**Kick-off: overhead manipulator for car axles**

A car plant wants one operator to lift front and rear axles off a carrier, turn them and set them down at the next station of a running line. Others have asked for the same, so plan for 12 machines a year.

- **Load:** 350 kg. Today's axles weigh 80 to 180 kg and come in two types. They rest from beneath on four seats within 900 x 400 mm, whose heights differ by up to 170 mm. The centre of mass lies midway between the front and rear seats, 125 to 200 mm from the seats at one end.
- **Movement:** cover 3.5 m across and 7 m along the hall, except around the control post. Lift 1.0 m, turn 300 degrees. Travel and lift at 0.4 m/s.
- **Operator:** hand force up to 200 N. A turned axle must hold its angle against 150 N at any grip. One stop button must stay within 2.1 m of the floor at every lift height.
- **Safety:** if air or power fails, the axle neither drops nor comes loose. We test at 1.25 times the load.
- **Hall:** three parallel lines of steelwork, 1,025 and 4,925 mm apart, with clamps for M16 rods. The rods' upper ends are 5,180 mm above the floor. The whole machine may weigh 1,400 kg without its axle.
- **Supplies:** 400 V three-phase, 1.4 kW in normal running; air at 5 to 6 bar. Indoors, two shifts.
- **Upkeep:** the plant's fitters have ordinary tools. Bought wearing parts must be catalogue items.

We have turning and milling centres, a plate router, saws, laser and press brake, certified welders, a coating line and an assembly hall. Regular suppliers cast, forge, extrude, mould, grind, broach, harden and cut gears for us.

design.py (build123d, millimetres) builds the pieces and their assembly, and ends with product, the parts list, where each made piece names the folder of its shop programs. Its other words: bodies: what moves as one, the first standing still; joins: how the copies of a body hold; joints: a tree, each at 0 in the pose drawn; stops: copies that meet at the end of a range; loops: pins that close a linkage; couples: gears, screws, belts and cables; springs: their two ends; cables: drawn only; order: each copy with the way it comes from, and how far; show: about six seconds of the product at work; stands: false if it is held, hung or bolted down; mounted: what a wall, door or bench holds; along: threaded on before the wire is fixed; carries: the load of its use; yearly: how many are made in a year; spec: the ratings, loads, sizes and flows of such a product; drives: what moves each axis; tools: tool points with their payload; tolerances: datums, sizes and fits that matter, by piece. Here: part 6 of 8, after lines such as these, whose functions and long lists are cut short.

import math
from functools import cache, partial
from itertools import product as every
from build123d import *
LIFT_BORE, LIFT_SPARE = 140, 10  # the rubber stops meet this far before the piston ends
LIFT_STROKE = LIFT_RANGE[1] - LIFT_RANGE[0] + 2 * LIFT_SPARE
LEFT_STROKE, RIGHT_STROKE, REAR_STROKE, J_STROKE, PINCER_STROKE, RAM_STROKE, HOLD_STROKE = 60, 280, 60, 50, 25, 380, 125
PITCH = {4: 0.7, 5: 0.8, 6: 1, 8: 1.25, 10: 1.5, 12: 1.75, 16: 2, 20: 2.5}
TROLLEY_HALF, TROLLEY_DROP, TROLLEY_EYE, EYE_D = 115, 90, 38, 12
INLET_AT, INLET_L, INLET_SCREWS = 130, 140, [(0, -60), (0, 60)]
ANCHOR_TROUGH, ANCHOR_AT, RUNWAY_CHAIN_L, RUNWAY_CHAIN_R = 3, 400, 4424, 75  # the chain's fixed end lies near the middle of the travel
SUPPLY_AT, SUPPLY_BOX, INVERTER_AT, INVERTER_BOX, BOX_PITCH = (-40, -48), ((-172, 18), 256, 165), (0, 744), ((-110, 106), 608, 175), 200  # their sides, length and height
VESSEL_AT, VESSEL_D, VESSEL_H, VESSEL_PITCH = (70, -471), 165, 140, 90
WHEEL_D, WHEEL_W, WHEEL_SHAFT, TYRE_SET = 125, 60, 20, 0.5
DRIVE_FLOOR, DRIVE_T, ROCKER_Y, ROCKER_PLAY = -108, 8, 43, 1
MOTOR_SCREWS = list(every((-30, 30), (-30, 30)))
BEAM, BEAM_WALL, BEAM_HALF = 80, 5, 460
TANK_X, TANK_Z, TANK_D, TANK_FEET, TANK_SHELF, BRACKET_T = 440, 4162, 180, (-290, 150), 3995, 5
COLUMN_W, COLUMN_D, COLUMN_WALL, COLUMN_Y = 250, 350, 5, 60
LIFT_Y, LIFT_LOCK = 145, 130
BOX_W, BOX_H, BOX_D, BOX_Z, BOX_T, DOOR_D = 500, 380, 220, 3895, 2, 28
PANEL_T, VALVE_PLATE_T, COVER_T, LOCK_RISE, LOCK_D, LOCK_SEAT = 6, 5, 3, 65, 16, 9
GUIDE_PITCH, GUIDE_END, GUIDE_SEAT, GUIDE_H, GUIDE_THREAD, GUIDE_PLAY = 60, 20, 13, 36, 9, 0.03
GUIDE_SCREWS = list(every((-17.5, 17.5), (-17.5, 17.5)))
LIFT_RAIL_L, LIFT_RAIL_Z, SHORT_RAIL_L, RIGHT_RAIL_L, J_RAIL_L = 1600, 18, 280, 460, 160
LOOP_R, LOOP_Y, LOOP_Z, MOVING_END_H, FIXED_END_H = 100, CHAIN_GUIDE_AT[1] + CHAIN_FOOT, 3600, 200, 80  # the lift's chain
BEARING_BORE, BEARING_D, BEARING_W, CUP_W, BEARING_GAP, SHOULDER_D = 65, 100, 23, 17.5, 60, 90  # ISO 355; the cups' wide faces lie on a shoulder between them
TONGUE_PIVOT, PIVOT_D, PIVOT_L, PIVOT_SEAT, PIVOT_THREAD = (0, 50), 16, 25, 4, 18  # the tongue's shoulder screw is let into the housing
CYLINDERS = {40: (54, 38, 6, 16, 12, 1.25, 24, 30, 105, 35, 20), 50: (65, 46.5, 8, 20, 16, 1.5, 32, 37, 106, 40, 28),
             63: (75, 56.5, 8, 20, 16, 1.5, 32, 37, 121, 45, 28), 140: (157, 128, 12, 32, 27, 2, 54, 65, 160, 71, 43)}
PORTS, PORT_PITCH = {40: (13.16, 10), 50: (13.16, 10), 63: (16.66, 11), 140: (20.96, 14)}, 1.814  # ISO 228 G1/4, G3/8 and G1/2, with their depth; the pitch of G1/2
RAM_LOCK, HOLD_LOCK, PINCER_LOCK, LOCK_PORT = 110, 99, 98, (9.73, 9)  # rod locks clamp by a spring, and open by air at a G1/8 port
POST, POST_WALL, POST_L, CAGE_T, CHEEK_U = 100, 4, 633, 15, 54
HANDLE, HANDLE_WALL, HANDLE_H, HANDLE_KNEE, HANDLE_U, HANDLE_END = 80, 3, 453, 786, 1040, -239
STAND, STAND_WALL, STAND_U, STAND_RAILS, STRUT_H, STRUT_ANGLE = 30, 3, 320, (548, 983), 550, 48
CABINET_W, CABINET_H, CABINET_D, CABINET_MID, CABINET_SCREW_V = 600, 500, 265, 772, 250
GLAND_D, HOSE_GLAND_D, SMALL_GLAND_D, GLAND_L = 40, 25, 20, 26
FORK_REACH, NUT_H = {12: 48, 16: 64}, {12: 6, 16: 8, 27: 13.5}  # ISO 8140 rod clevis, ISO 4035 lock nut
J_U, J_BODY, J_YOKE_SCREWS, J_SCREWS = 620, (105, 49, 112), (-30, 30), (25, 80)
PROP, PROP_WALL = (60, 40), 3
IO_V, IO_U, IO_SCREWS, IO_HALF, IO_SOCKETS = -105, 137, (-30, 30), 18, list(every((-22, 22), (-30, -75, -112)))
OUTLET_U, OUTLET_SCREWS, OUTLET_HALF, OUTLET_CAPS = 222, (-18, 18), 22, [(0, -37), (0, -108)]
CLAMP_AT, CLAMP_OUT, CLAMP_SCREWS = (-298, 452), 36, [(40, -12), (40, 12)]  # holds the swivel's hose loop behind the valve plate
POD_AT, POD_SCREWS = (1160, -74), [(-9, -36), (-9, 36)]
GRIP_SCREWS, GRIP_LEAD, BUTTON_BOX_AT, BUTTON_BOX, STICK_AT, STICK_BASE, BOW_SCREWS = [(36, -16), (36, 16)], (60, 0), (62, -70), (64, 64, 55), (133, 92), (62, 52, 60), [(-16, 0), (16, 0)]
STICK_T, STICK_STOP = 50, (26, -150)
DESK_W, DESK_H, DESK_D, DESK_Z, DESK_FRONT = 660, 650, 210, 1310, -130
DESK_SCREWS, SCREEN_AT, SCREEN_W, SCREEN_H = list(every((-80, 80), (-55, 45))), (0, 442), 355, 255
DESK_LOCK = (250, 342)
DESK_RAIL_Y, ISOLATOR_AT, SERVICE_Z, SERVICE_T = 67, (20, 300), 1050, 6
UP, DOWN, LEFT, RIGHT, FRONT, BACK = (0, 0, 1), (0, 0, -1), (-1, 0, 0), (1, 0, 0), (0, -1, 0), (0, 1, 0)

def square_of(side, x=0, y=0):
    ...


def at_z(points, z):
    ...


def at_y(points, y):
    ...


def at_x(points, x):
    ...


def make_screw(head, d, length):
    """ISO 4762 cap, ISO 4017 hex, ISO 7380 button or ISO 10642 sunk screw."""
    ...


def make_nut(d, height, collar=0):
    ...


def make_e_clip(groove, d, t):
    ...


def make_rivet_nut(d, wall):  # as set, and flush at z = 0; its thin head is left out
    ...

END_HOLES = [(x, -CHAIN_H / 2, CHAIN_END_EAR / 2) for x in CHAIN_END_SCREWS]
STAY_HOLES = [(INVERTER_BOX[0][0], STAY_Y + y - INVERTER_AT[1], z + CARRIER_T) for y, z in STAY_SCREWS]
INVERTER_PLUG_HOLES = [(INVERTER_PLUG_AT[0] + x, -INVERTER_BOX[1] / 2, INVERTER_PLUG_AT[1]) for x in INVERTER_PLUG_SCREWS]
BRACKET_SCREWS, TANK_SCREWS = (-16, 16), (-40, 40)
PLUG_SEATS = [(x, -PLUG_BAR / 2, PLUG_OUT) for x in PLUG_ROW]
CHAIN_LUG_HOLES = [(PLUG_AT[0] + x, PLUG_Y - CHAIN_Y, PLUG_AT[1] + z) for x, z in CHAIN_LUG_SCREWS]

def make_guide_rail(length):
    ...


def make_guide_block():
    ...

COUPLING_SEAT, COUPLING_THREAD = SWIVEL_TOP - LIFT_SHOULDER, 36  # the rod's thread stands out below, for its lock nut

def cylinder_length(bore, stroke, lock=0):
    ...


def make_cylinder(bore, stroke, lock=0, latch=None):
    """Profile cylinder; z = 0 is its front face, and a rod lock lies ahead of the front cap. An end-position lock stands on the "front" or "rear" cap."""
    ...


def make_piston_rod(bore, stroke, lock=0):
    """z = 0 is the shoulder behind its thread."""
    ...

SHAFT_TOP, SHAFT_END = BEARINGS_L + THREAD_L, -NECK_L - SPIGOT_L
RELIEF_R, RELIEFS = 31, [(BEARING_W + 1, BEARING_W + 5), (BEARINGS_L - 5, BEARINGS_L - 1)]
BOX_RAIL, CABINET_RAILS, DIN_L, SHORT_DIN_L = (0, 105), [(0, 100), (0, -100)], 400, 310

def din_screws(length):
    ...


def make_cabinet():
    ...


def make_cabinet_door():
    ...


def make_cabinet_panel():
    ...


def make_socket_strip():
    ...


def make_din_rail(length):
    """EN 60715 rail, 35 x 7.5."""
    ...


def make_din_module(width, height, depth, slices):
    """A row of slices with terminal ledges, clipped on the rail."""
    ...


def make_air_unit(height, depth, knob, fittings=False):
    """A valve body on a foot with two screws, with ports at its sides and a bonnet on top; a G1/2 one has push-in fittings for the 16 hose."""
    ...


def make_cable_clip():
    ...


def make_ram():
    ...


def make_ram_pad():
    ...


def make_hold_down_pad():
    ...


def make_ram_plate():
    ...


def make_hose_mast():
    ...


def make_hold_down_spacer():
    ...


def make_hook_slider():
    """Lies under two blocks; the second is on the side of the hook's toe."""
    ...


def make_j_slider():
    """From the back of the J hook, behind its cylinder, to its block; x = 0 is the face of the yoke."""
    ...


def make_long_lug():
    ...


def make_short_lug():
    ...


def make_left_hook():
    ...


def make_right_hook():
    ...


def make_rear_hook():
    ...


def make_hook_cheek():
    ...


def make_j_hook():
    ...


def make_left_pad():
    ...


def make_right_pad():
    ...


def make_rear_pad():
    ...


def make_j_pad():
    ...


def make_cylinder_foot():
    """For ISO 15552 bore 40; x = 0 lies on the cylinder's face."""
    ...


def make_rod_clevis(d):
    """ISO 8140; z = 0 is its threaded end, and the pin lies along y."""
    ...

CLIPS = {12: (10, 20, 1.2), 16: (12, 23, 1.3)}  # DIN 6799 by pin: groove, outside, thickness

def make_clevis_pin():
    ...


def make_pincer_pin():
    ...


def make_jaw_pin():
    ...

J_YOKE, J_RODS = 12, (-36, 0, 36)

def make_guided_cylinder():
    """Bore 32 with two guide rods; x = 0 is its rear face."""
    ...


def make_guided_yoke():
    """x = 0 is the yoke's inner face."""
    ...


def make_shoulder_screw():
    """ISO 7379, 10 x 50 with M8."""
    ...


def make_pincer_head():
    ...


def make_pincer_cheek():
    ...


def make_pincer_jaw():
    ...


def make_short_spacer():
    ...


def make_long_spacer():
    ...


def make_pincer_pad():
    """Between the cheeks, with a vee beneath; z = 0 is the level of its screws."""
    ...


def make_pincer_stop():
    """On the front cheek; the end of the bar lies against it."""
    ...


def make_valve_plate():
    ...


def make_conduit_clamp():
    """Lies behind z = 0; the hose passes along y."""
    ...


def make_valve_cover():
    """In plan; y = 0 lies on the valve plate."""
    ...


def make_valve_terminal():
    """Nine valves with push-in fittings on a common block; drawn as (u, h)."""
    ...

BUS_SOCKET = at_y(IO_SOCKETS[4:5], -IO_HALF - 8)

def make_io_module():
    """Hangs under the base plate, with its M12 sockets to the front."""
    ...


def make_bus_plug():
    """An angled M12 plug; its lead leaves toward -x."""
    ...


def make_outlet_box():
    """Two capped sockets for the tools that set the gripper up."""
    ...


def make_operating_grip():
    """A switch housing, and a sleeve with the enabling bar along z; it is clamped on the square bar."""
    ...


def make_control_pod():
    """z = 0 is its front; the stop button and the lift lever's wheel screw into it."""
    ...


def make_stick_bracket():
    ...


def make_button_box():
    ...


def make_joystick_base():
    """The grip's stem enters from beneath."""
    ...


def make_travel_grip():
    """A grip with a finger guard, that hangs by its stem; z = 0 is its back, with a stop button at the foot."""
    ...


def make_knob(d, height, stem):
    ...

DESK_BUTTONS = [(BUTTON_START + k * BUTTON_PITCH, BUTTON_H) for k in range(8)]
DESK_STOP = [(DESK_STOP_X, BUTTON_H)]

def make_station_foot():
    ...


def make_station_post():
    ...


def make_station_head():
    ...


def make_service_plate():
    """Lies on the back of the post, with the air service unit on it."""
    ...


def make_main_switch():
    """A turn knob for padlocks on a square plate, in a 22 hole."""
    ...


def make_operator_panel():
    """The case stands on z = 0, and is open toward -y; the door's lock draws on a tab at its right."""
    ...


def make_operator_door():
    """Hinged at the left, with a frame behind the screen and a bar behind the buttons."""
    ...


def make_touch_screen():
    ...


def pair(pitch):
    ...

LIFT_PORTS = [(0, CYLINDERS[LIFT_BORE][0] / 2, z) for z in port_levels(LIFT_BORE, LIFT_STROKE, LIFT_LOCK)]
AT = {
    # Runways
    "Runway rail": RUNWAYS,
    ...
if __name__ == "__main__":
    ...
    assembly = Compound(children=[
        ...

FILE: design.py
        *[at * make_screw("button", 4, 8) for at in AT["Bush screw"]],  # Bush screw
        *[at * make_ram_plate() for at in AT["Ram plate"]],  # Ram plate
        *[at * make_cylinder(63, RAM_STROKE, RAM_LOCK) for at in AT["Ram cylinder"]],  # Ram cylinder
        *[at * make_piston_rod(63, RAM_STROKE, RAM_LOCK) for at in AT["Ram rod"]],  # Ram rod
        *[at * make_screw("sunk", 8, 25) for at in AT["Ram screw"]],  # Ram screw
        *[at * make_screw("cap", 6, 16) for at in AT["Ram plate screw"]],  # Ram plate screw
        *[at * make_nut(16, NUT_H[16]) for at in AT["Rod nut"]],  # Rod nut
        *[at * make_ram() for at in AT["Ram"]],  # Ram
        *[at * make_ram_pad() for at in AT["Ram pad"]],  # Ram pad
        *[at * make_screw("sunk", 8, 30) for at in AT["Ram pad screw"]],  # Ram pad screw
        *[at * make_hose_mast() for at in AT["Hose mast"]],  # Hose mast
        *[at * make_screw("cap", 10, 20) for at in AT["Mast screw"]],  # Mast screw
        *[at * make_hold_down_spacer() for at in AT["Hold-down spacer"]],  # Hold-down spacer
        *[at * make_cylinder(50, HOLD_STROKE, HOLD_LOCK) for at in AT["Hold-down cylinder"]],  # Hold-down cylinder
        *[at * make_piston_rod(50, HOLD_STROKE, HOLD_LOCK) for at in AT["Hold-down rod"]],  # Hold-down rod
        *[at * make_screw("cap", 8, 140) for at in AT["Hold-down screw"]],  # Hold-down screw
        *[at * make_hold_down_pad() for at in AT["Hold-down pad"]],  # Hold-down pad
        *[at * make_guide_rail(SHORT_RAIL_L) for at in AT["Left hook rail"]],  # Left hook rail
        *[at * make_guide_rail(RIGHT_RAIL_L) for at in AT["Right hook rail"]],  # Right hook rail
        *[at * make_guide_rail(SHORT_RAIL_L) for at in AT["Rear hook rail"]],  # Rear hook rail
        *[at * make_guide_rail(J_RAIL_L) for at in AT["J hook rail"]],  # J hook rail
        *[at * make_screw("cap", 6, 25) for at in AT["Hook rail screw"]],  # Hook rail screw
        *[at * make_guide_block() for at in AT["Hook block"]],  # Hook block
        *[at * make_hook_slider() for at in AT["Hook slider"]],  # Hook slider
        *[at * make_screw("cap", 6, 20) for at in AT["Slider screw"]],  # Slider screw
        *[at * make_long_lug() for at in AT["Long lug"]],  # Long lug
        *[at * make_short_lug() for at in AT["Short lug"]],  # Short lug
        *[at * make_left_hook() for at in AT["Left hook"]],  # Left hook
        *[at * make_right_hook() for at in AT["Right hook"]],  # Right hook
        *[at * make_rear_hook() for at in AT["Rear hook"]],  # Rear hook
        *[at * make_hook_cheek() for at in AT["Hook cheek"]],  # Hook cheek
        *[at * make_left_pad() for at in AT["Left pad"]],  # Left pad
        *[at * make_right_pad() for at in AT["Right pad"]],  # Right pad
        *[at * make_rear_pad() for at in AT["Rear pad"]],  # Rear pad
        *[at * make_screw("sunk", 6, 30) for at in AT["Pad screw, thread lock"]],  # Pad screw, thread lock
        *[at * make_cylinder(40, LEFT_STROKE, latch="front") for at in AT["Left cylinder"]],  # Left cylinder
        *[at * make_piston_rod(40, LEFT_STROKE) for at in AT["Left rod"]],  # Left rod
        *[at * make_cylinder(40, RIGHT_STROKE, latch="rear") for at in AT["Right cylinder"]],  # Right cylinder
        *[at * make_piston_rod(40, RIGHT_STROKE) for at in AT["Right rod"]],  # Right rod
        *[at * make_cylinder(40, REAR_STROKE, latch="front") for at in AT["Rear cylinder"]],  # Rear cylinder
        *[at * make_piston_rod(40, REAR_STROKE) for at in AT["Rear rod"]],  # Rear rod
        *[at * make_cylinder_foot() for at in AT["Cylinder foot"]],  # Cylinder foot
        *[at * make_screw("cap", 6, 16) for at in AT["Cylinder screw"]],  # Cylinder screw
        *[at * make_screw("cap", 6, 12) for at in AT["Foot screw"]],  # Foot screw
        *[at * make_nut(12, NUT_H[12]) for at in AT["Clevis nut"]],  # Clevis nut
        *[at * make_rod_clevis(12) for at in AT["Hook clevis"]],  # Hook clevis
        *[at * make_clevis_pin() for at in AT["Clevis pin"]],  # Clevis pin
        *[at * make_e_clip(*CLIPS[12]) for at in AT["Pin clip"]],  # Pin clip
        *[at * make_guided_cylinder() for at in AT["Guided cylinder"]],  # Guided cylinder
        *[at * make_guided_yoke() for at in AT["Guided yoke"]],  # Guided yoke
        *[at * make_screw("cap", 8, 20) for at in AT["Guided screw"]],  # Guided screw
        *[at * make_j_hook() for at in AT["J hook"]],  # J hook
        *[at * make_j_slider() for at in AT["J slider"]],  # J slider
        *[at * make_shoulder_screw() for at in AT["J screw"]],  # J screw
        *[at * make_j_pad() for at in AT["J pad"]],  # J pad
        *[at * make_cylinder(63, PINCER_STROKE, PINCER_LOCK) for at in AT["Pincer cylinder"]],  # Pincer cylinder
        *[at * make_piston_rod(63, PINCER_STROKE, PINCER_LOCK) for at in AT["Pincer rod"]],  # Pincer rod
        *[at * make_screw("cap", 8, 20) for at in AT["Shelf screw"]],  # Shelf screw

        *[at * make_pincer_head() for at in AT["Pincer head"]],  # Pincer head
        *[at * make_screw("cap", 8, 65) for at in AT["Pincer screw"]],  # Pincer screw
        *[at * make_pincer_cheek() for at in AT["Pincer cheek"]],  # Pincer cheek
        *[at * make_screw("button", 6, 12) for at in AT["Cheek screw"]],  # Cheek screw
        *[at * make_screw("button", 6, 20) for at in AT["Vee screw"]],  # Vee screw
        *[at * make_pincer_pad() for at in AT["Pincer pad"]],  # Pincer pad
        *[at * make_pincer_stop() for at in AT["Pincer stop"]],  # Pincer stop
        *[at * make_screw("sunk", 6, 35) for at in AT["Pincer stop screw"]],  # Pincer stop screw
        *[at * make_rod_clevis(16) for at in AT["Pincer clevis"]],  # Pincer clevis
        *[at * make_pincer_pin() for at in AT["Pincer pin"]],  # Pincer pin
        *[at * make_e_clip(*CLIPS[16]) for at in AT["Pincer clip"]],  # Pincer clip
        *[at * make_pincer_jaw() for at in AT["Pincer jaw"]],  # Pincer jaw
        *[at * make_jaw_pin() for at in AT["Jaw pin"]],  # Jaw pin
        *[at * make_short_spacer() for at in AT["Short spacer"]],  # Short spacer
        *[at * make_long_spacer() for at in AT["Long spacer"]],  # Long spacer
        *[at * make_valve_plate() for at in AT["Valve plate"]],  # Valve plate
        *[at * make_rivet_nut(8, POST_WALL) for at in AT["Post rivet nut"]],  # Post rivet nut
        *[at * make_screw("cap", 8, 20) for at in AT["Valve plate screw"]],  # Valve plate screw
        *[at * make_valve_terminal() for at in AT["Valve terminal"]],  # Valve terminal
        *[at * make_screw("cap", 5, 20) for at in AT["Terminal screw"]],  # Terminal screw
        *[at * make_air_unit(60, 44, 30) for at in AT["Clamp regulator"]],  # Clamp regulator
        *[at * make_valve_cover() for at in AT["Valve cover"]],  # Valve cover
        *[at * make_screw("button", 5, 8) for at in AT["Cover screw"]],  # Cover screw
        *[at * make_conduit_clamp() for at in AT["Conduit clamp"]],  # Conduit clamp
        *[at * make_screw("button", 5, 12) for at in AT["Clamp screw"]],  # Clamp screw
        *[at * make_io_module() for at in AT["IO module"]],  # IO module
        *[at * make_bus_plug() for at in AT["Bus plug"]],  # Bus plug
        *[at * make_outlet_box() for at in AT["Outlet box"]],  # Outlet box
        *[at * make_knob(34, 12, 22) for at in AT["Outlet cap"]],  # Outlet cap
        *[at * make_screw("cap", 6, 20) for at in AT["IO screw"]],  # IO screw
        *[at * make_cabinet() for at in AT["Cabinet"]],  # Cabinet
        *[at * make_cabinet_door() for at in AT["Cabinet door"]],  # Cabinet door
        *[at * make_cabinet_panel() for at in AT["Cabinet panel"]],  # Cabinet panel
        *[at * make_rivet_nut(6, STAND_WALL) for at in AT["Cabinet rivet nut"]],  # Cabinet rivet nut
        *[at * make_screw("cap", 6, 20) for at in AT["Cabinet screw"]],  # Cabinet screw
        *[at * make_socket_strip() for at in AT["Socket strip"]],  # Socket strip
        *[at * make_screw("button", 5, 16) for at in AT["Socket screw"]],  # Socket screw
        *[at * make_din_module(110, 117, 85, 3) for at in AT["Safety controller"]],  # Safety controller
        *[at * make_din_module(180, 117, 75, 12) for at in AT["Remote IO"]],  # Remote IO
        *[at * make_din_module(72, 100, 90, 4) for at in AT["Fuse module"]],  # Fuse module
        *[at * make_din_module(220, 70, 48, 22) for at in AT["Cabinet terminals"]],  # Cabinet terminals
        *[at * make_cable_clip() for at in AT["Cable clip"]],  # Cable clip
        *[at * make_rivet_nut(5, HANDLE_WALL) for at in AT["Clip rivet nut"]],  # Clip rivet nut
        *[at * make_screw("button", 5, 16) for at in AT["Clip screw"]],  # Clip screw
        *[at * make_operating_grip() for at in AT["Operating grip"]],  # Operating grip
        *[at * make_control_pod() for at in AT["Control pod"]],  # Control pod
        *[at * make_screw("cap", 6, 16) for at in AT["Pod screw"]],  # Pod screw
        *[at * make_knob(70, 21, 12) for at in AT["Lift knob"]],  # Lift knob
        *[at * make_stick_bracket() for at in AT["Stick bracket"]],  # Stick bracket
        *[at * make_button_box() for at in AT["Button box"]],  # Button box
        *[at * make_joystick_base() for at in AT["Joystick base"]],  # Joystick base
        *[at * make_travel_grip() for at in AT["Travel grip"]],  # Travel grip
        *[at * make_screw("cap", 6, 20) for at in AT["Stick screw"]],  # Stick screw
        *[at * make_knob(40, 24, 22) for at in AT["Emergency stop"]],  # Emergency stop
        *[at * make_station_foot() for at in AT["Station foot"]],  # Station foot
        *[at * make_station_post() for at in AT["Station post"]],  # Station post
        *[at * make_station_head() for at in AT["Station head"]],  # Station head
        *[at * make_service_plate() for at in AT["Service plate"]],  # Service plate
        *[at * make_air_unit(110, 70, 44, True) for at in AT["Filter regulator"]],  # Filter regulator
        *[at * make_operator_panel() for at in AT["Operator panel"]],  # Operator panel
        *[at * make_operator_door() for at in AT["Operator door"]],  # Operator door
        *[at * make_touch_screen() for at in AT["Touch screen"]],  # Touch screen
        *[at * make_screw("cap", 8, 25) for at in AT["Desk screw"]],  # Desk screw
        *[at * make_knob(29, 12, 22) for at in AT["Push button"]],  # Push button
        *[at * make_main_switch() for at in AT["Main switch"]],  # Main switch
        *[at * make_din_rail(SHORT_DIN_L) for at in AT["Panel rail"]],  # Panel rail
        *[at * make_din_module(60, 124, 125, 1) for at in AT["Power supply"]],  # Power supply
        *[at * make_din_module(72, 90, 72, 4) for at in AT["Circuit breaker"]],  # Circuit breaker
        *[at * make_din_module(45, 100, 115, 2) for at in AT["Safety relay"]],  # Safety relay
        *[at * make_din_module(70, 70, 48, 7) for at in AT["Panel terminals"]],  # Panel terminals
    ])


# The product

YELLOW, PALE, RED, BLACK_PAINT, COLLAR_GREY = "#e6d41a paint", "#d4d4d2 paint", "#e0305a paint", "black paint", "#8f8e92 paint"
ANODISED, ZINC, GALVANISED, STAINLESS, STEEL, BLACKENED = "aluminium", "zinc steel", "zinc steel", "stainless steel", "steel", "blackened steel"
WHITE, BLACK, RUBBER = "white plastic", "black plastic", "black rubber"
ENERGY_CHAIN, SWIVEL_BRAKE = "energy chain 50 x 75, pitch 56, with end bracket", "spring-applied, air-released tooth brake 250 N m, 104 across, with a 31.5 H7 hexagon in its hub"
JOYSTICK = "two-axis joystick grip 24 V with lift rocker and enabling switch"


def made(name, material, finish, **more):
    return {"folder": name, "material": material, "finish": finish, **more}


def unit(name, material, grams, finish, threads=()):
    return {"bought": name, "material": material, "grams": grams, "finish": finish, **({"threads": threads} if threads else {})}


def tapped(d, depth, points, way=DOWN, pitch=None):
    return [{"male": False, "d": d, "pitch": pitch or PITCH[d], "from": list(p), "to": list(Vector(p) + Vector(way) * depth)} for p in points]


def stud(d, start, end, pitch=None):
    return [{"male": True, "d": d, "pitch": pitch or PITCH[d], "from": [0, 0, start], "to": [0, 0, end]}]


def rivet_nut(d, wall):
    return unit(f"blind rivet nut M{d}, thin head, for a {wall} wall", "mild steel S235", round(d * d / 10, 1), ZINC, tapped(d, 1.4 * d, [(0, 0, -wall - 1)])) | {"set": True}


def cap_threads(bore, stroke, lock=0):
    _, square, d = CYLINDERS[bore][:3]
    return tapped(d, 2.2 * d, at_z(square_of(square), 0), UP) + tapped(d, 2.2 * d, at_z(square_of(square), cylinder_length(bore, stroke, lock)))


def rod_thread(bore):
    d, pitch, length = CYLINDERS[bore][4:7]
    return stud(d, 0, -length, pitch)


PIECES = {
    "Runway rail": made("runway_rail", "aluminium 6063-T6", ANODISED),
    "Runway end": made("runway_end", "aluminium 6063-T6", ANODISED),
    "Fishplate": made("fishplate", "structural steel S355", ZINC),
    "Splice bolt": {"bought": "ISO4017 M12x130"},
    "Splice nut": {"bought": "ISO7040 M12"},
    "Lip pin": {"bought": "ISO2338 5x30"},
    "Runway hanger": made("runway_hanger", "mild steel S235", ZINC),
    "Levelling rod": {"bought": "ROD M16x120"},
    "Levelling nut": {"bought": "ISO4032 M16"},
    "Short slot bar": made("short_slot_bar", "structural steel S355", ZINC),
    "Joint bar": made("joint_bar", "structural steel S355", ZINC),
    "Joint washer": {"bought": "ISO7089 M12"},
    "Hanger screw, thread lock": {"bought": "ISO4762 M12x25"},
    "Rail cap": made("rail_cap", "aluminium 5052-H32", BLACK_PAINT),
    "Cap screw": {"bought": "ISO7380 M8x20"},
    "Stop block": made("stop_block", "aluminium 6061-T6", ANODISED),
    "Rail buffer": unit("cellular crane buffer 63 x 63, M10, 200 J", "TPU", 130, RUBBER, stud(10, 0, -12)),
    "Buffer bolt": {"bought": "ISO4017 M12x120"},
    "Buffer nut": {"bought": "ISO7040 M12"},
    "Travel cam": made("travel_cam", "galvanised steel DX51D", GALVANISED),
    "Cam screw, thread lock": {"bought": "ISO4762 M12x20"},
    "Trough strap": made("trough_strap", "mild steel S235", ZINC),
    "Strap screw, thread lock": {"bought": "ISO4762 M12x25"},
    "Chain trough": made("chain_trough", "aluminium 5052-H32", "aluminium"),
    "Trough screw": {"bought": "ISO7380 M6x10"},
    "Mains inlet": unit("plug-in feed box for 400 V 16 A, a 24 V control cable, field bus and air", "PC V0", 1100, "grey plastic", tapped(6, 14, at_z(INLET_SCREWS, 0), UP)),
    "Inlet screw": {"bought": "ISO7380 M6x12"},
    "Chain anchor": unit("fixed-end bracket for energy chain 50 x 75, with strain relief", "PA6-GF30", 150, BLACK, tapped(6, 14, END_HOLES, BACK)),
    "Anchor screw": {"bought": "ISO7380 M6x12"},
    "Bridge trolley": unit("light crane trolley 1000 kg, polyamide wheels on ball bearings, side and counter rollers", "aluminium 6061-T6", 2600, "light grey plastic", tapped(20, 36, [(0, 0, -TROLLEY_DROP)], UP)),
    "Floating trolley": unit("light crane trolley 1000 kg, polyamide wheels on ball bearings, counter rollers, no side rollers", "aluminium 6061-T6", 2400, "light grey plastic", tapped(20, 36, [(0, 0, -TROLLEY_DROP)], UP)),
    "Trolley hat": made("trolley_hat", "structural steel S355", ZINC),
    "Hat bolt, thread lock": {"bought": "ISO4017 M20x40"},
    "Bridge girder": made("bridge_girder", "aluminium 6063-T6", ANODISED),
    "Long slot bar": made("long_slot_bar", "structural steel S355", ZINC),
    "End carriage": made("end_carriage", "structural steel S355", ZINC),
    "Hat packer": made("hat_packer", "structural steel S355", ZINC),
    "End tie": made("end_tie", "structural steel S355", ZINC),
    "Hat screw": {"bought": "ISO4762 M12x40"},
    "Tray strap": made("tray_strap", "mild steel S235", ZINC),
    "Chain driver": made("chain_driver", "mild steel S235", ZINC),
    "Runway chain": unit(f"moving-end bracket of an energy chain 50 x 75, radius {RUNWAY_CHAIN_R}, {RUNWAY_CHAIN_L} long", "PA6-GF30", 150, BLACK, tapped(6, 14, END_HOLES, BACK)),
    "Driver screw": {"bought": "ISO4762 M6x16"},
    "Chain tray": made("chain_tray", "galvanised steel DX51D", GALVANISED),
    "Tray splice": made("tray_splice", "mild steel S235", ZINC),
    "Tray screw, thread lock": {"bought": "ISO7380 M6x10"},
    "Lip plate": made("lip_plate", "structural steel S355", ZINC),
    "Box carrier": made("box_carrier", "aluminium 6061-T6", ANODISED),
    "Carrier screw": {"bought": "ISO4762 M12x40"},
    "Supply box": unit("field distributor 400 V 16 A with circuit breakers, two safety contactors, 24 V terminals and bus switch, IP54", "steel DC01", 4500, PALE, tapped(10, 18, [(0, y, 0) for y in pair(BOX_PITCH)])),
    "Inverter box": unit("three-channel frequency inverter 400 V 3 x 0.37 kW with field bus, safe torque off, encoder inputs and brake outputs, IP54", "aluminium A380", 9000, PALE,
                         tapped(10, 18, [(0, y, 0) for y in pair(BOX_PITCH)]) + tapped(8, 16, STAY_HOLES, RIGHT) + tapped(5, 14, INVERTER_PLUG_HOLES, BACK)),
    "Hanging screw": {"bought": "ISO4762 M10x30"},
    "Box bracket": made("box_bracket", "mild steel S235", ZINC),
    "Stay bolt": {"bought": "ISO4762 M12x25"},
    "Stay screw": {"bought": "ISO4762 M8x16"},
    "Inverter plug": unit("keyed multi-pole plug 400 V 16 A for supply, bus, three motors and a switch", "PA6-GF30", 300, WHITE),
    "Inverter plug screw": {"bought": "ISO4762 M5x16"},
    "Vessel holder": made("vessel_holder", "aluminium 5052-H32", ANODISED),
    "Holder screw": {"bought": "ISO4762 M10x16"},
    "Air vessel": unit("stainless air vessel 2.5 l 16 bar with safety valve", "stainless steel 304", 2600, STAINLESS, tapped(8, 14, [(x, 0, 0) for x in pair(VESSEL_PITCH)], UP)),
    "Vessel screw": {"bought": "ISO7380 M8x16"},
    "Drive base": made("drive_base", "mild steel S235", ZINC),
    "Base screw, thread lock": {"bought": "ISO4762 M8x20"},
    "Drive rocker": made("drive_rocker", "structural steel S355", ZINC),
    "Rocker pin": made("rocker_pin", "stainless steel 303", STEEL),
    "Rocker clip": {"bought": "DIN6799 12"},
    "Drive spring": made("drive_spring", "spring steel", STEEL),
    "Spring bolt": {"bought": "ISO4017 M10x130"},
    "Spring nut": {"bought": "ISO7040 M10"},
    "Gearmotor": unit("three-phase geared motor 400 V 0.37 kW, worm 15:1, 31 N m, with 5 N m brake and encoder", "aluminium A380", 9500, "grey paint", tapped(8, 14, at_y(MOTOR_SCREWS, ROCKER_Y + DRIVE_T), BACK)),
    "Gearmotor shaft": unit("three-phase geared motor 400 V 0.37 kW, worm 15:1, 31 N m, with 5 N m brake and encoder", "steel C45", 700, STEEL, tapped(8, 22, [(0, 1 - WHEEL_W / 2, 0)], BACK)),
    "Motor screw": {"bought": "ISO4762 M8x20"},
    "Drive wheel": unit("polyurethane drive wheel 125 x 60, bore 20 with keyway", "TPU", 1900, "#a8652a plastic"),
    "Wheel washer": unit("shaft end washer 8.4 x 32 x 3", "mild steel S235", 18, ZINC),
    "Wheel screw, thread lock": {"bought": "ISO4762 M8x20"},
    "Travel switch": unit("inductive safety switch 24 V, two channels, range 10, M12 plug", "PBT-GF30", 110, "#e6c41a plastic"),
    "Switch screw": {"bought": "ISO4762 M5x35"},
    "Carriage trolley": unit("light crane trolley 1000 kg, polyamide wheels on ball bearings, side and counter rollers", "aluminium 6061-T6", 2600, "light grey plastic", tapped(20, 36, [(0, 0, -TROLLEY_DROP)], UP)),
    "Left side beam": made("left_side_beam", "structural steel S355", YELLOW),
    "Right side beam": made("right_side_beam", "structural steel S355", YELLOW),
    "Cross beam": made("cross_beam", "structural steel S355", YELLOW),
    "Carriage ear": made("carriage_ear", "structural steel S355", YELLOW),
    "Head plate": made("head_plate", "structural steel S355", YELLOW),
    "Drive shelf": made("drive_shelf", "structural steel S355", YELLOW),
    "Beam sleeve": made("beam_sleeve", "mild steel S235", YELLOW),
    "Carriage bolt": {"bought": "ISO4017 M20x120"},
    "Beam plug": unit("ribbed tube plug 80 x 80", "HDPE", 30, "#e6d41a plastic"),
    "Tank bracket": made("tank_bracket", "mild steel S235", ZINC),
    "Beam rivet nut": rivet_nut(8, BEAM_WALL),
    "Bracket screw": {"bought": "ISO4762 M8x20"},
    "Air reservoir": unit("stainless air reservoir 13 l 16 bar with drain cock", "stainless steel 304", 5300, STAINLESS),
    "Tank band": unit("band clamp 180 with saddle and toggle", "stainless steel 304", 550, STAINLESS, tapped(8, 14, [(x, 0, TANK_SHELF - TANK_Z) for x in TANK_SCREWS], UP)),
    "Tank screw": {"bought": "ISO4762 M8x16"},
    "Chain arm": made("chain_arm", "mild steel S235", ZINC),
    "Arm screw": {"bought": "ISO4762 M8x20"},
    "Plug plate": made("plug_plate", "mild steel S235", ZINC),
    "Plate screw": {"bought": "ISO4762 M6x10"},
    "Plug block": unit("bulkhead block with keyed sockets for air, 400 V, 24 V and field bus", "PA6-GF30", 220, BLACK, tapped(16, 12, PLUG_SEATS, BACK, 1.5)),
    "Plug screw": {"bought": "ISO4762 M4x50"},
    "Line plug": unit("keyed line plug M16 x 1.5 with coupling nut and bend relief", "PA6-GF30", 70, "#86bda2 plastic", stud(16, 0, -10, 1.5)),
    "Driver plug": unit("keyed line plug M16 x 1.5 with coupling nut and bend relief, grey", "PA6-GF30", 70, "light grey plastic", stud(16, 0, -10, 1.5)),
    "Chain head": unit(ENERGY_CHAIN, "PA6-GF30", 180, BLACK, tapped(6, 14, CHAIN_LUG_HOLES, BACK)),
    "Inner link": unit(ENERGY_CHAIN, "PA6-GF30", 55, BLACK),
    "Outer link": unit(ENERGY_CHAIN, "PA6-GF30", 55, BLACK),
    "Chain screw": {"bought": "ISO4762 M6x16"},
    "Junction box": unit("terminal box 220 x 180 x 135, 400 V, with glands", "steel DC01", 2200, PALE),
    "Line filter": unit("in-line fine filter G1/2, 5 micron, with fittings", "aluminium A380", 450, "grey paint"),
    "Junction rivet nut": rivet_nut(6, BEAM_WALL),
    "Junction screw": {"bought": "ISO4762 M6x16"},
    "Outer column": made("outer_column", "structural steel S355", YELLOW),
    "Column flange": made("column_flange", "structural steel S355", YELLOW),
    "Column gusset": made("column_gusset", "structural steel S355", YELLOW),
    "Column bar": made("column_bar", "structural steel S355", YELLOW),
    "Head bolt, thread lock": {"bought": "ISO4017 M12x30"},
    "Left collar side": made("left_collar_side", "aluminium 6061-T6", ANODISED),
    "Right collar side": made("right_collar_side", "aluminium 6061-T6", ANODISED),
    "Collar front": made("collar_front", "aluminium 6061-T6", COLLAR_GREY),
    "Collar band": made("collar_band", "aluminium 6061-T6", COLLAR_GREY),
    "Collar back": made("collar_back", "aluminium 6061-T6", COLLAR_GREY),
    "Collar floor": made("collar_floor", "aluminium 6061-T6", ANODISED),
    "Collar screw": {"bought": "ISO4762 M10x35"},
    "Floor screw": {"bought": "ISO4762 M12x45"},
    "Bar screw": {"bought": "ISO4762 M12x40"},
    "Grease hatch": made("grease_hatch", "aluminium 5052-H32", ANODISED),
    "Upper lid": made("upper_lid", "aluminium 5052-H32", COLLAR_GREY),
    "Lower lid": made("lower_lid", "aluminium 5052-H32", COLLAR_GREY),
    "Lid screw": {"bought": "ISO7380 M8x16"},
    "Hatch screw": {"bought": "ISO7380 M6x12"},
    "Lift block": unit("ball block for profile rail size 25", "bearing steel 100Cr6", 500, STEEL, tapped(6, GUIDE_THREAD, at_z(GUIDE_SCREWS, GUIDE_H))),
    "Adjuster plate": made("adjuster_plate", "structural steel S355", ZINC),
    "Block screw": {"bought": "ISO4762 M6x65"},
    "Jack screw": {"bought": "ISO4017 M8x70"},
    "Jack nut": {"bought": "ISO4032 M8"},
    "Lift cylinder": unit("air cylinder bore 140 rod 32 stroke 1220, 6 bar, cushioned, low-friction seals, spring-applied rod lock and position encoder", "aluminium 6063-T6", 22000, ANODISED, cap_threads(LIFT_BORE, LIFT_STROKE, LIFT_LOCK) + tapped(*PORTS[LIFT_BORE], LIFT_PORTS, FRONT, PORT_PITCH)),
    "Lift rod": unit("air cylinder bore 140 rod 32 stroke 1220, 6 bar, cushioned, low-friction seals, spring-applied rod lock and position encoder", "stainless steel 420", 10500, "chrome", rod_thread(LIFT_BORE)),
    "Burst valve": unit("hose-burst safety valve G1/2 for a 16 hose", "brass C360", 150, "brass", stud(PORTS[LIFT_BORE][0], 0, -11, PORT_PITCH)),
    "Silencer": unit("exhaust throttle with silencer G1/2", "HDPE", 60, "grey plastic", stud(PORTS[LIFT_BORE][0], 0, -11, PORT_PITCH)),
    "Lift screw": {"bought": "ISO4762 M12x40"},
    "Chain spacer": made("chain_spacer", "aluminium 6061-T6", ANODISED),
    "Lift chain": unit(f"side bracket of an energy chain 50 x 75, radius {LOOP_R}, 1680 long", "PA6-GF30", 150, BLACK),
    "Spacer screw": {"bought": "ISO4762 M6x45"},
    "Column box": unit("sheet steel enclosure 500 x 380 x 220, IP66, with earth stud", "steel DC01", 6500, PALE, tapped(6, 16, [(0, LOCK_RISE - BOX_H / 2, BOX_D - LOCK_SEAT)])),
    "Box backplate": made("box_backplate", "aluminium 5052-H32", COLLAR_GREY),
    "Column door": unit("enclosure door 500 x 380 with gasket, two hinges and earth stud", "steel DC01", 2700, PALE),
    "Box panel": made("box_panel", "aluminium 5052-H32", ANODISED),
    "Column rivet nut": rivet_nut(8, COLUMN_WALL),
    "Box screw": {"bought": "ISO4762 M8x30"},
    "Door lock": unit("cabinet screw lock with square key", "zinc", 70, ZINC, stud(6, -LOCK_SEAT, -20)),
    "Conduit gland": unit("conduit gland M40 x 1.5 for 34 corrugated hose", "PA6", 30, BLACK, stud(GLAND_D, 0, -10, 1.5)),
    "Conduit nut": unit("gland lock nut M40 x 1.5", "PA6", 6, BLACK, tapped(GLAND_D, 5, [(0, 0, 0)], DOWN, 1.5)),
    "Cable gland": unit("cable gland M20 x 1.5, 7 to 13", "PA6", 12, BLACK, stud(SMALL_GLAND_D, 0, -10, 1.5)),
    "Gland nut": unit("gland lock nut M20 x 1.5", "PA6", 2, BLACK, tapped(SMALL_GLAND_D, 5, [(0, 0, 0)], DOWN, 1.5)),
    "Blind plug": unit("blind plug M20 x 1.5", "PA6", 4, BLACK, stud(SMALL_GLAND_D, 0, -10, 1.5)),
    "Hose gland": unit("cable gland M25 x 1.5, 11 to 17", "PA6", 18, BLACK, stud(HOSE_GLAND_D, 0, -10, 1.5)),
    "Hose gland nut": unit("gland lock nut M25 x 1.5", "PA6", 3, BLACK, tapped(HOSE_GLAND_D, 5, [(0, 0, 0)], DOWN, 1.5)),
    "Exhaust silencer": unit("bulkhead silencer M25 x 1.5 for a 16 hose", "HDPE", 25, "grey plastic", stud(HOSE_GLAND_D, 0, -10, 1.5)),
    "DIN rail": unit("mounting rail EN 60715 35 x 7.5 x 400", "galvanised steel DX51D", 140, ZINC),
    "DIN screw": {"bought": "ISO7380 M5x6"},
    "Column terminals": unit("terminal row with fuses 24 V 10 A, clips on a 35 rail", "PC V0", 350, "grey plastic"),
    "Column IO": unit("remote I/O 24 V with two bus ports, SSI input, analogue input and output and 4 outputs 0.5 A, clips on a 35 rail", "PC V0", 250, "dark grey plastic"),
    "Balance regulator": unit("proportional pressure regulator G1/2, 0 to 6 bar, 24 V 1 A, with piped exhaust, two supply taps and fittings", "aluminium A380", 1100, ANODISED),
    "Check valve": unit("pilot-operated check valve G1/2 with fittings and three 24 V pilot valves, for itself, a rod lock and a brake", "aluminium A380", 800, ANODISED),
    "Air unit screw": {"bought": "ISO4762 M5x10"},
    "Sliding section": made("sliding_section", "aluminium 6063-T6", ANODISED),
    "Lift rail": unit("profile rail size 25, 1600 long", "bearing steel 100Cr6", 5100, STEEL),
    "Lift rail screw": {"bought": "ISO4762 M6x25"},
    "Short strip": made("short_strip", "stainless steel 304", STAINLESS),
    "Long strip": made("long_strip", "stainless steel 304", STAINLESS),
    "Strip screw": {"bought": "ISO7380 M5x8"},
    "Stop plate": made("stop_plate", "structural steel S355", ZINC),
    "Foot plate": made("foot_plate", "structural steel S355", YELLOW),
    "Section screw": {"bought": "ISO10642 M12x50"},
    "Top bumper": unit("polyurethane stop 34 x 22, 80 Shore A, M8", "TPU", 35, RUBBER, stud(8, 0, -10)),
    "Foot bumper": unit("polyurethane stop 34 x 28, 80 Shore A, M8", "TPU", 42, RUBBER, stud(8, 0, -10)),
    "Hose bush": unit("ribbed push-in bush for 34 corrugated hose", "PA6", 8, BLACK),
    "Rod coupling": unit("floating rod coupling M27 x 2 with flange", "steel C45", 600, ZINC, tapped(27, COUPLING_THREAD, [(0, 0, -COUPLING_SEAT)], DOWN, 2)),
    "Lift rod nut": {"bought": "ISO4035 M27x2"},
    "Coupling screw": {"bought": "ISO4762 M10x30"},
    "Chain guide": made("chain_guide", "mild steel S235", ZINC),
    "Guide screw": {"bought": "ISO4762 M8x20"},
    "Chain bracket": unit(ENERGY_CHAIN, "PA6-GF30", 180, BLACK),
    "Chain bracket screw": {"bought": "ISO4762 M6x20"},
    "Swivel housing": made("swivel_housing", "structural steel S355", YELLOW),
    "Housing flange": made("housing_flange", "structural steel S355", YELLOW),
    "Housing screw, thread lock": {"bought": "ISO10642 M12x35"},
    "Housing bolt": {"bought": "ISO4762 M12x30"},
    "Shaft seal": unit("radial lip seal 80 x 105 x 10", "rubber NBR", 60, RUBBER),
    "Bearing cup": unit("cup of tapered roller bearing 32013, 100 x 17.5", "bearing steel 100Cr6", 200, STEEL),
    "Bearing cone": unit("cone and rollers of tapered roller bearing 32013, 65 x 23", "bearing steel 100Cr6", 440, STEEL),
    "Grease nipple": unit("grease nipple DIN 71412 M6", "mild steel S235", 4, ZINC, stud(6, 0, -6)),
    "Swivel shaft": made("swivel_shaft", "structural steel S355", YELLOW, threads=stud(BEARING_BORE, SHAFT_TOP, RELIEFS[1][1], 2)),
    "Tool flange": made("tool_flange", "structural steel S355", YELLOW),
    "Tool dowel": {"bought": "ISO2338 10x30"},
    "Locknut": unit("self-locking shaft nut KM13 M65 x 2", "steel C45", 200, BLACKENED, tapped(65, 12, [(0, 0, 0)], UP, 2)),
    "Stop pin": unit("stop pin 20 x 36 with steel collar and polyurethane sleeve, M12", "alloy steel 42CrMo4", 80, BLACK, stud(12, 0, -15)),
    "Tool screw": {"bought": "ISO4762 M12x30"},
    "Tool washer": {"bought": "ISO7089 M12"},
    "Stop tongue": made("stop_tongue", "structural steel S355", YELLOW),
    "Tongue screw": unit("shoulder screw ISO 7379 16 x 25, M12", "alloy steel 42CrMo4", 90, BLACKENED, stud(12, -PIVOT_L, -PIVOT_L - PIVOT_THREAD)),
    "Swivel buffer": unit("polyurethane stop 34 x 28, 92 Shore A, M8", "TPU", 42, RUBBER, stud(8, 0, -10)),
    "Swivel brake": unit(SWIVEL_BRAKE, "steel C45", 1900, BLACKENED),
    "Brake hub": unit(SWIVEL_BRAKE, "steel C45", 430, STEEL),
    "Brake screw": {"bought": "ISO4762 M6x55"},
    "Brake spindle": made("brake_spindle", "steel C45", BLACKENED),
    "Base plate": made("base_plate", "structural steel S355", YELLOW),
    "Gripper post": made("gripper_post", "structural steel S355", YELLOW),
    "Cage floor": made("cage_floor", "structural steel S355", YELLOW),
    "Cage cheek": made("cage_cheek", "structural steel S355", YELLOW),
    "Cage flange": made("cage_flange", "structural steel S355", YELLOW),
    "Main web": made("main_web", "structural steel S355", YELLOW),
    "Front web": made("front_web", "structural steel S355", YELLOW),
    "Frame rib": made("frame_rib", "structural steel S355", YELLOW),
    "Arm plate": made("arm_plate", "structural steel S355", YELLOW),
    "Rear arm plate": made("rear_arm_plate", "structural steel S355", YELLOW),
    "Arm brace": made("arm_brace", "structural steel S355", YELLOW),
    "Slotted leg": made("slotted_leg", "structural steel S355", YELLOW),
    "Leg tie": made("leg_tie", "structural steel S355", YELLOW),
    "Arm deck": made("arm_deck", "structural steel S355", YELLOW),
    "Pincer shelf": made("pincer_shelf", "structural steel S355", YELLOW),
    "Pincer rib": made("pincer_rib", "structural steel S355", YELLOW),
    "Handle beam": made("handle_beam", "structural steel S355", YELLOW),
    "Handle slant": made("handle_slant", "structural steel S355", YELLOW),
    "Handle upright": made("handle_upright", "structural steel S355", YELLOW),
    "Handle cap": made("handle_cap", "structural steel S355", YELLOW),
    "Tower rib": made("tower_rib", "structural steel S355", YELLOW),
    "Tower plate": made("tower_plate", "structural steel S355", YELLOW),
    "Tower foot": made("tower_foot", "structural steel S355", YELLOW),
    "Inner prop": made("inner_prop", "structural steel S355", YELLOW),
    "Middle prop": made("middle_prop", "structural steel S355", YELLOW),
    "Outer prop": made("outer_prop", "structural steel S355", YELLOW),
    "Centre post": made("centre_post", "structural steel S355", YELLOW),
    "Post flag": made("post_flag", "structural steel S355", YELLOW),
    "Prop tab": made("prop_tab", "structural steel S355", YELLOW),
    "Stand stub": made("stand_stub", "structural steel S355", YELLOW),
    "Stand rail": made("stand_rail", "structural steel S355", YELLOW),
    "Stand upright": made("stand_upright", "structural steel S355", YELLOW),
    "Stand strut": made("stand_strut", "structural steel S355", YELLOW),
    "Stand plug": unit("ribbed tube plug 30 x 30", "HDPE", 5, BLACK),
    "Handle bar": made("handle_bar", "aluminium 6061-T6", ANODISED),
    "Handle screw": {"bought": "ISO4762 M8x40"},
    "Pod bracket": made("pod_bracket", "structural steel S355", YELLOW),
    "Short shoe": made("short_shoe", "acetal (POM)", WHITE),
    "Long shoe": made("long_shoe", "acetal (POM)", WHITE),
    "Centre pad": made("centre_pad", "acetal (POM)", WHITE),
    "Tab pad": made("tab_pad", "acetal (POM)", WHITE),
    "Tab screw": {"bought": "ISO10642 M5x16"},
    "Prop block": made("prop_block", "acetal (POM)", WHITE),
    "Hose plate": made("hose_plate", "mild steel S235", ZINC),
    "Hose plate screw": {"bought": "ISO7380 M6x16"},
    "Shoe rivet nut": rivet_nut(6, PROP_WALL),
    "Shoe screw, thread lock": {"bought": "ISO10642 M6x30"},
    "Part sensor": unit("inductive part-present sensor 24 V, M12 plug", "PBT-GF30", 60, "#1f5fa8 plastic"),
    "Sensor screw": {"bought": "ISO4762 M4x25"},
    "Leg pad": made("leg_pad", "acetal (POM)", WHITE),
    "Ram bush": made("ram_bush", "phosphor bronze", "phosphor bronze"),
    "Leg screw": {"bought": "ISO7380 M4x16"},
    "Bush screw": {"bought": "ISO7380 M4x8"},
    "Ram plate": made("ram_plate", "aluminium 6061-T6", ANODISED),
    "Ram cylinder": unit("air cylinder ISO 15552 bore 63 stroke 380, 6 bar, with rod lock and two magnetic position sensors", "aluminium 6063-T6", 3300, ANODISED, cap_threads(63, RAM_STROKE, RAM_LOCK)),
    "Ram rod": unit("air cylinder ISO 15552 bore 63 stroke 380, 6 bar, with rod lock and two magnetic position sensors", "stainless steel 420", 1700, "chrome", rod_thread(63)),
    "Ram screw": {"bought": "ISO10642 M8x25"},
    "Ram plate screw": {"bought": "ISO4762 M6x16"},
    "Rod nut": {"bought": "ISO4035 M16x1.5"},
    "Ram": made("ram", "aluminium 6061-T6", ANODISED, threads=tapped(16, 27, [(0, 0, 0)], DOWN, 1.5)),
    "Ram pad": made("ram_pad", "acetal (POM)", WHITE),
    "Ram pad screw": {"bought": "ISO10642 M8x30"},
    "Hose mast": made("hose_mast", "structural steel S355", COLLAR_GREY),
    "Mast screw": {"bought": "ISO4762 M10x20"},
    "Hold-down spacer": made("hold_down_spacer", "aluminium 6061-T6", ANODISED),
    "Hold-down cylinder": unit("air cylinder ISO 15552 bore 50 stroke 125, 6 bar, with rod lock and two magnetic position sensors", "aluminium 6063-T6", 1700, ANODISED, cap_threads(50, HOLD_STROKE, HOLD_LOCK)),
    "Hold-down rod": unit("air cylinder ISO 15552 bore 50 stroke 125, 6 bar, with rod lock and two magnetic position sensors", "stainless steel 420", 800, "chrome", rod_thread(50)),
    "Hold-down screw": {"bought": "ISO4762 M8x140"},
    "Hold-down pad": made("hold_down_pad", "acetal (POM)", WHITE, threads=tapped(16, 24, [(0, 0, 0)], DOWN, 1.5)),
    "Left hook rail": unit("profile rail size 25, 280 long", "bearing steel 100Cr6", 900, STEEL),
    "Right hook rail": unit("profile rail size 25, 460 long", "bearing steel 100Cr6", 1470, STEEL),
    "Rear hook rail": unit("profile rail size 25, 280 long", "bearing steel 100Cr6", 900, STEEL),
    "J hook rail": unit("profile rail size 25, 160 long", "bearing steel 100Cr6", 510, STEEL),
    "Hook rail screw": {"bought": "ISO4762 M6x25"},
    "Hook block": unit("ball block for profile rail size 25", "bearing steel 100Cr6", 500, STEEL, tapped(6, GUIDE_THREAD, at_z(GUIDE_SCREWS, GUIDE_H))),
    "Hook slider": made("hook_slider", "structural steel S355", YELLOW),
    "Slider screw": {"bought": "ISO4762 M6x20"},
    "Long lug": made("long_lug", "structural steel S355", YELLOW),
    "Short lug": made("short_lug", "structural steel S355", YELLOW),
    "Left hook": made("left_hook", "structural steel S355", YELLOW),
    "Right hook": made("right_hook", "structural steel S355", YELLOW),
    "Rear hook": made("rear_hook", "structural steel S355", YELLOW),
    "Hook cheek": made("hook_cheek", "structural steel S355", YELLOW),
    "Left pad": made("left_pad", "acetal (POM)", WHITE),
    "Right pad": made("right_pad", "acetal (POM)", WHITE),
    "Rear pad": made("rear_pad", "acetal (POM)", WHITE),
    "Pad screw, thread lock": {"bought": "ISO10642 M6x30"},
    "Left cylinder": unit("air cylinder ISO 15552 bore 40 stroke 60, 6 bar, with front end-position lock and two magnetic position sensors", "aluminium 6063-T6", 850, ANODISED, cap_threads(40, LEFT_STROKE)),
    "Left rod": unit("air cylinder ISO 15552 bore 40 stroke 60, 6 bar, with front end-position lock and two magnetic position sensors", "stainless steel 420", 300, "chrome", rod_thread(40)),
    "Right cylinder": unit("air cylinder ISO 15552 bore 40 stroke 280, 6 bar, with rear end-position lock and two magnetic position sensors", "aluminium 6063-T6", 1300, ANODISED, cap_threads(40, RIGHT_STROKE)),
    "Right rod": unit("air cylinder ISO 15552 bore 40 stroke 280, 6 bar, with rear end-position lock and two magnetic position sensors", "stainless steel 420", 650, "chrome", rod_thread(40)),
    "Rear cylinder": unit("air cylinder ISO 15552 bore 40 stroke 60, 6 bar, with front end-position lock and two magnetic position sensors", "aluminium 6063-T6", 850, ANODISED, cap_threads(40, REAR_STROKE)),
    "Rear rod": unit("air cylinder ISO 15552 bore 40 stroke 60, 6 bar, with front end-position lock and two magnetic position sensors", "stainless steel 420", 300, "chrome", rod_thread(40)),
    "Cylinder foot": made("cylinder_foot", "mild steel S235", ZINC),
    "Cylinder screw": {"bought": "ISO4762 M6x16"},
    "Foot screw": {"bought": "ISO4762 M6x12"},
    "Clevis nut": {"bought": "ISO4035 M12x1.25"},
    "Hook clevis": unit("rod clevis ISO 8140 M12 x 1.25", "mild steel S235", 130, ZINC, tapped(12, 24, [(0, 0, 0)], DOWN, 1.25)),
    "Clevis pin": made("clevis_pin", "stainless steel 303", STEEL),
    "Pin clip": {"bought": "DIN6799 10"},
    "Guided cylinder": unit("guided air cylinder bore 32 stroke 50, 6 bar, with rear end-position lock and two magnetic position sensors", "aluminium 6063-T6", 1100, "#9fb0c4 paint", tapped(8, 11, [(x, 0, J_BODY[2] / 2) for x in J_SCREWS])),
    "Guided yoke": unit("guided air cylinder bore 32 stroke 50, 6 bar, with rear end-position lock and two magnetic position sensors", "steel C45", 800, STEEL, tapped(8, J_YOKE, [(J_YOKE, 0, z) for z in J_YOKE_SCREWS], LEFT)),
    "Guided screw": {"bought": "ISO4762 M8x20"},
    "J hook": made("j_hook", "structural steel S355", YELLOW),
    "J slider": made("j_slider", "structural steel S355", YELLOW),
    "J screw": unit("shoulder screw ISO 7379 10 x 50, M8", "alloy steel 42CrMo4", 45, BLACKENED, stud(8, -50, -61)),
    "J pad": made("j_pad", "acetal (POM)", WHITE),
    "Pincer cylinder": unit("air cylinder ISO 15552 bore 63 stroke 25, 6 bar, with rod lock and two magnetic position sensors", "aluminium 6063-T6", 2300, ANODISED, cap_threads(63, PINCER_STROKE, PINCER_LOCK)),
    "Pincer rod": unit("air cylinder ISO 15552 bore 63 stroke 25, 6 bar, with rod lock and two magnetic position sensors", "stainless steel 420", 800, "chrome", rod_thread(63)),
    "Shelf screw": {"bought": "ISO4762 M8x20"},
    "Pincer head": made("pincer_head", "aluminium 6061-T6", ANODISED),
    "Pincer screw": {"bought": "ISO4762 M8x65"},
    "Pincer cheek": made("pincer_cheek", "structural steel S355", ZINC),
    "Cheek screw": {"bought": "ISO7380 M6x12"},
    "Vee screw": {"bought": "ISO7380 M6x20"},
    "Pincer pad": made("pincer_pad", "acetal (POM)", WHITE),
    "Pincer stop": made("pincer_stop", "acetal (POM)", WHITE),
    "Pincer stop screw": {"bought": "ISO10642 M6x35"},
    "Pincer clevis": unit("rod clevis ISO 8140 M16 x 1.5", "mild steel S235", 300, ZINC, tapped(16, 32, [(0, 0, 0)], DOWN, 1.5)),
    "Pincer pin": made("pincer_pin", "stainless steel 303", STEEL),
    "Pincer clip": {"bought": "DIN6799 12"},
    "Pincer jaw": made("pincer_jaw", "structural steel S355", ZINC),
    "Jaw pin": made("jaw_pin", "stainless steel 303", STEEL),
    "Short spacer": made("short_spacer", "phosphor bronze", "phosphor bronze"),
    "Long spacer": made("long_spacer", "phosphor bronze", "phosphor bronze"),
    "Valve plate": made("valve_plate", "aluminium 5052-H32", ANODISED),
    "Post rivet nut": rivet_nut(8, POST_WALL),
    "Valve plate screw": {"bought": "ISO4762 M8x20"},
    "Valve terminal": unit("valve terminal 24 V 1 A with field bus, two pressure zones, seven 5/2 valves that keep their state and two double 3/2 valves that vent without power", "aluminium A380", 2600, ANODISED),
    "Terminal screw": {"bought": "ISO4762 M5x20"},
    "Clamp regulator": unit("pressure regulator G1/4 with non-return valve, hand bleed and pressure switch 24 V", "aluminium A380", 420, "grey paint"),
    "Valve cover": made("valve_cover", "aluminium 5052-H32", PALE),
    "Cover screw": {"bought": "ISO7380 M5x8"},
    "Conduit clamp": unit("clamp for 56 corrugated hose", "PA6-GF30", 70, BLACK, tapped(5, 12, at_z(CLAMP_SCREWS, 0))),
    "Clamp screw": {"bought": "ISO7380 M5x12"},
    "IO module": unit("field bus input module 24 V, IP67, M12 sockets", "PBT-GF30", 400, "dark grey plastic", tapped(6, 12, [(u, 0, 0) for u in IO_SCREWS]) + tapped(12, 12, BUS_SOCKET, BACK, 1)),
    "Bus plug": unit("angled M12 field bus plug", "PA6", 35, "#1f5fa8 plastic", stud(12, 0, -10, 1)),
    "Outlet box": unit("socket box 24 V, IP65, two sockets", "PC", 260, WHITE, tapped(6, 12, [(u, 0, 0) for u in OUTLET_SCREWS]) + tapped(22, 14, at_y(OUTLET_CAPS, -OUTLET_HALF), BACK, 1)),
    "Outlet cap": unit("screw cap for a 22 mm socket", "PA6", 12, BLACK, stud(22, 0, -12, 1)),
    "IO screw": {"bought": "ISO4762 M6x20"},

    "Cabinet": unit("sheet steel enclosure 600 x 500 x 265, IP66", "steel DC01", 10000, PALE, tapped(6, 16, [(0, LOCK_RISE - CABINET_H / 2, CABINET_D - LOCK_SEAT)])),
    "Cabinet door": unit("enclosure door 600 x 500 with gasket and two hinges", "steel DC01", 4100, RED),
    "Cabinet panel": made("cabinet_panel", "aluminium 5052-H32", ANODISED),
    "Cabinet rivet nut": rivet_nut(6, STAND_WALL),
    "Cabinet screw": {"bought": "ISO4762 M6x20"},
    "Socket strip": unit("service socket strip 24 V, four M12 sockets", "PBT-GF30", 150, "#1f3f78 plastic"),
    "Socket screw": {"bought": "ISO7380 M5x16"},
    "Safety controller": unit("safety PLC 24 V 1.5 A with field bus, clips on a 35 rail", "PC V0", 500, "#e6c41a plastic"),
    "Remote IO": unit("remote I/O 24 V, 32 inputs and 16 outputs 0.5 A, clips on a 35 rail", "PC V0", 600, "dark grey plastic"),
    "Fuse module": unit("electronic fuse module 24 V 4 x 3 A, clips on a 35 rail", "PC V0", 250, "grey plastic"),
    "Cabinet terminals": unit("terminal row 24 V, clips on a 35 rail", "PC V0", 450, "grey plastic"),
    "Cable clip": unit("cable clip 12", "PA6", 6, BLACK),
    "Clip rivet nut": rivet_nut(5, HANDLE_WALL),
    "Clip screw": {"bought": "ISO7380 M5x16"},
    "Operating grip": unit("clamp-on operating grip 24 V for a 30 bar, with enabling switch and release and brake buttons", "PA6-GF30", 480, BLACK, tapped(6, 14, at_z(GRIP_SCREWS, 0), UP)),
    "Control pod": unit("control station 24 V with lamps", "PC", 500, "white plastic", tapped(6, 14, at_z(POD_SCREWS, 0)) + tapped(12, 14, [(40, 0, 0)]) + tapped(22, 14, [(84, -12, -40)], LEFT, 1)),
    "Pod screw": {"bought": "ISO4762 M6x16"},
    "Lift knob": unit("lift speed potentiometer 10k with hand wheel", "PA6", 60, BLACK, stud(12, 0, -12)),
    "Stick bracket": made("stick_bracket", "aluminium 5052-H32", ANODISED),
    "Button box": unit("box for one 22 mm button, IP65", "PC", 110, "light grey plastic", tapped(6, 14, at_z(BOW_SCREWS, 0), UP) + tapped(22, 14, [(0, 0, BUTTON_BOX[2])], DOWN, 1)),
    "Joystick base": unit(JOYSTICK, "aluminium A380", 330, ANODISED, tapped(6, 14, at_z(BOW_SCREWS, 0), UP)),
    "Travel grip": unit(JOYSTICK, "PA6-GF30", 420, "#2c3444 plastic", tapped(22, 14, at_z([STICK_STOP], 0), UP, 1)),
    "Stick screw": {"bought": "ISO4762 M6x20"},
    "Emergency stop": unit("emergency stop button 22 mm, two channels 24 V", "PA6", 50, "#c0281e plastic", stud(22, 0, -12, 1)),
    "Station foot": made("station_foot", "mild steel S235", COLLAR_GREY),
    "Station post": made("station_post", "mild steel S235", COLLAR_GREY),
    "Station head": made("station_head", "mild steel S235", COLLAR_GREY),
    "Service plate": made("service_plate", "mild steel S235", COLLAR_GREY),
    "Filter regulator": unit("filter regulator G1/2 with lockable shut-off that vents, soft start, automatic drain, pressure sensor 24 V and fittings", "aluminium A380", 1300, "grey paint"),
    "Operator panel": unit("operator enclosure 660 x 650 x 210, IP54, with mounting plate", "steel DC01", 14000, PALE, tapped(8, 16, at_z(DESK_SCREWS, 0), UP) + tapped(6, 16, at_y([DESK_LOCK], DESK_FRONT + LOCK_SEAT), BACK)
                           + tapped(22, 14, at_x([ISOLATOR_AT], DESK_W / 2), LEFT, 1) + tapped(5, 9, [(x, DESK_RAIL_Y, SCREEN_AT[1]) for x in din_screws(SHORT_DIN_L)], BACK)),
    "Operator door": unit("enclosure door 660 x 650 with gasket, two hinges and cut-outs", "steel DC01", 5500, PALE, tapped(22, 14, at_y(DESK_BUTTONS + DESK_STOP, DESK_FRONT), BACK, 1)),
    "Touch screen": unit("12 inch touch panel 24 V 2 A with field bus", "PC-ABS", 2800, "#5d8fb0 plastic"),
    "Desk screw": {"bought": "ISO4762 M8x25"},
    "Push button": unit("push button 22 mm, 24 V", "PA6", 30, BLACK, stud(22, 0, -12, 1)),
    "Main switch": unit("main switch 400 V 25 A, three poles, for padlocks", "PA6", 200, "#c0281e plastic", stud(22, 0, -12, 1)),
    "Panel rail": unit("mounting rail EN 60715 35 x 7.5 x 310", "galvanised steel DX51D", 110, ZINC),
    "Power supply": unit("power supply 400 V to 24 V 10 A, clips on a 35 rail", "PC V0", 900, "grey plastic"),
    "Circuit breaker": unit("circuit breaker 400 V 16 A with residual current trip 30 mA type B, clips on a 35 rail", "PC V0", 450, "light grey plastic"),
    "Safety relay": unit("two-channel safety relay 24 V, clips on a 35 rail", "PC V0", 300, "#e6c41a plastic"),
    "Panel terminals": unit("terminal row with fuses 400 V and 24 V, clips on a 35 rail", "PC V0", 180, "grey plastic"),
}


def each(*names):
    """All copies of a name, or of (name, first, last); a name with its number stays as it is."""
    copies = []
    for name in names:
        if isinstance(name, tuple):
            copies += [f"{name[0]}-{k}" for k in range(name[1], name[2] + 1)]
        else:
            copies += [f"{name}-{k + 1}" for k in range(len(AT[name]))] if name in AT else [name]
    return copies


def drive_mount(k):
    return [f"Drive base-{k}", ("Base screw, thread lock", 4 * k - 3, 4 * k), f"Rocker pin-{k}", f"Rocker clip-{k}", f"Drive spring-{k}", f"Spring bolt-{k}", f"Spring nut-{k}"]


def sliding_hook(k, side):
    return [("Hook block", 2 * k - 1, 2 * k), f"Hook slider-{k}", ("Slider screw", 8 * k - 7, 8 * k), f"{side} hook", f"{side} pad", ("Pad screw, thread lock", 2 * k - 1, 2 * k), f"{side} rod",
            f"Clevis nut-{k}", f"Hook clevis-{k}", f"Clevis pin-{k}", f"Pin clip-{k}"]
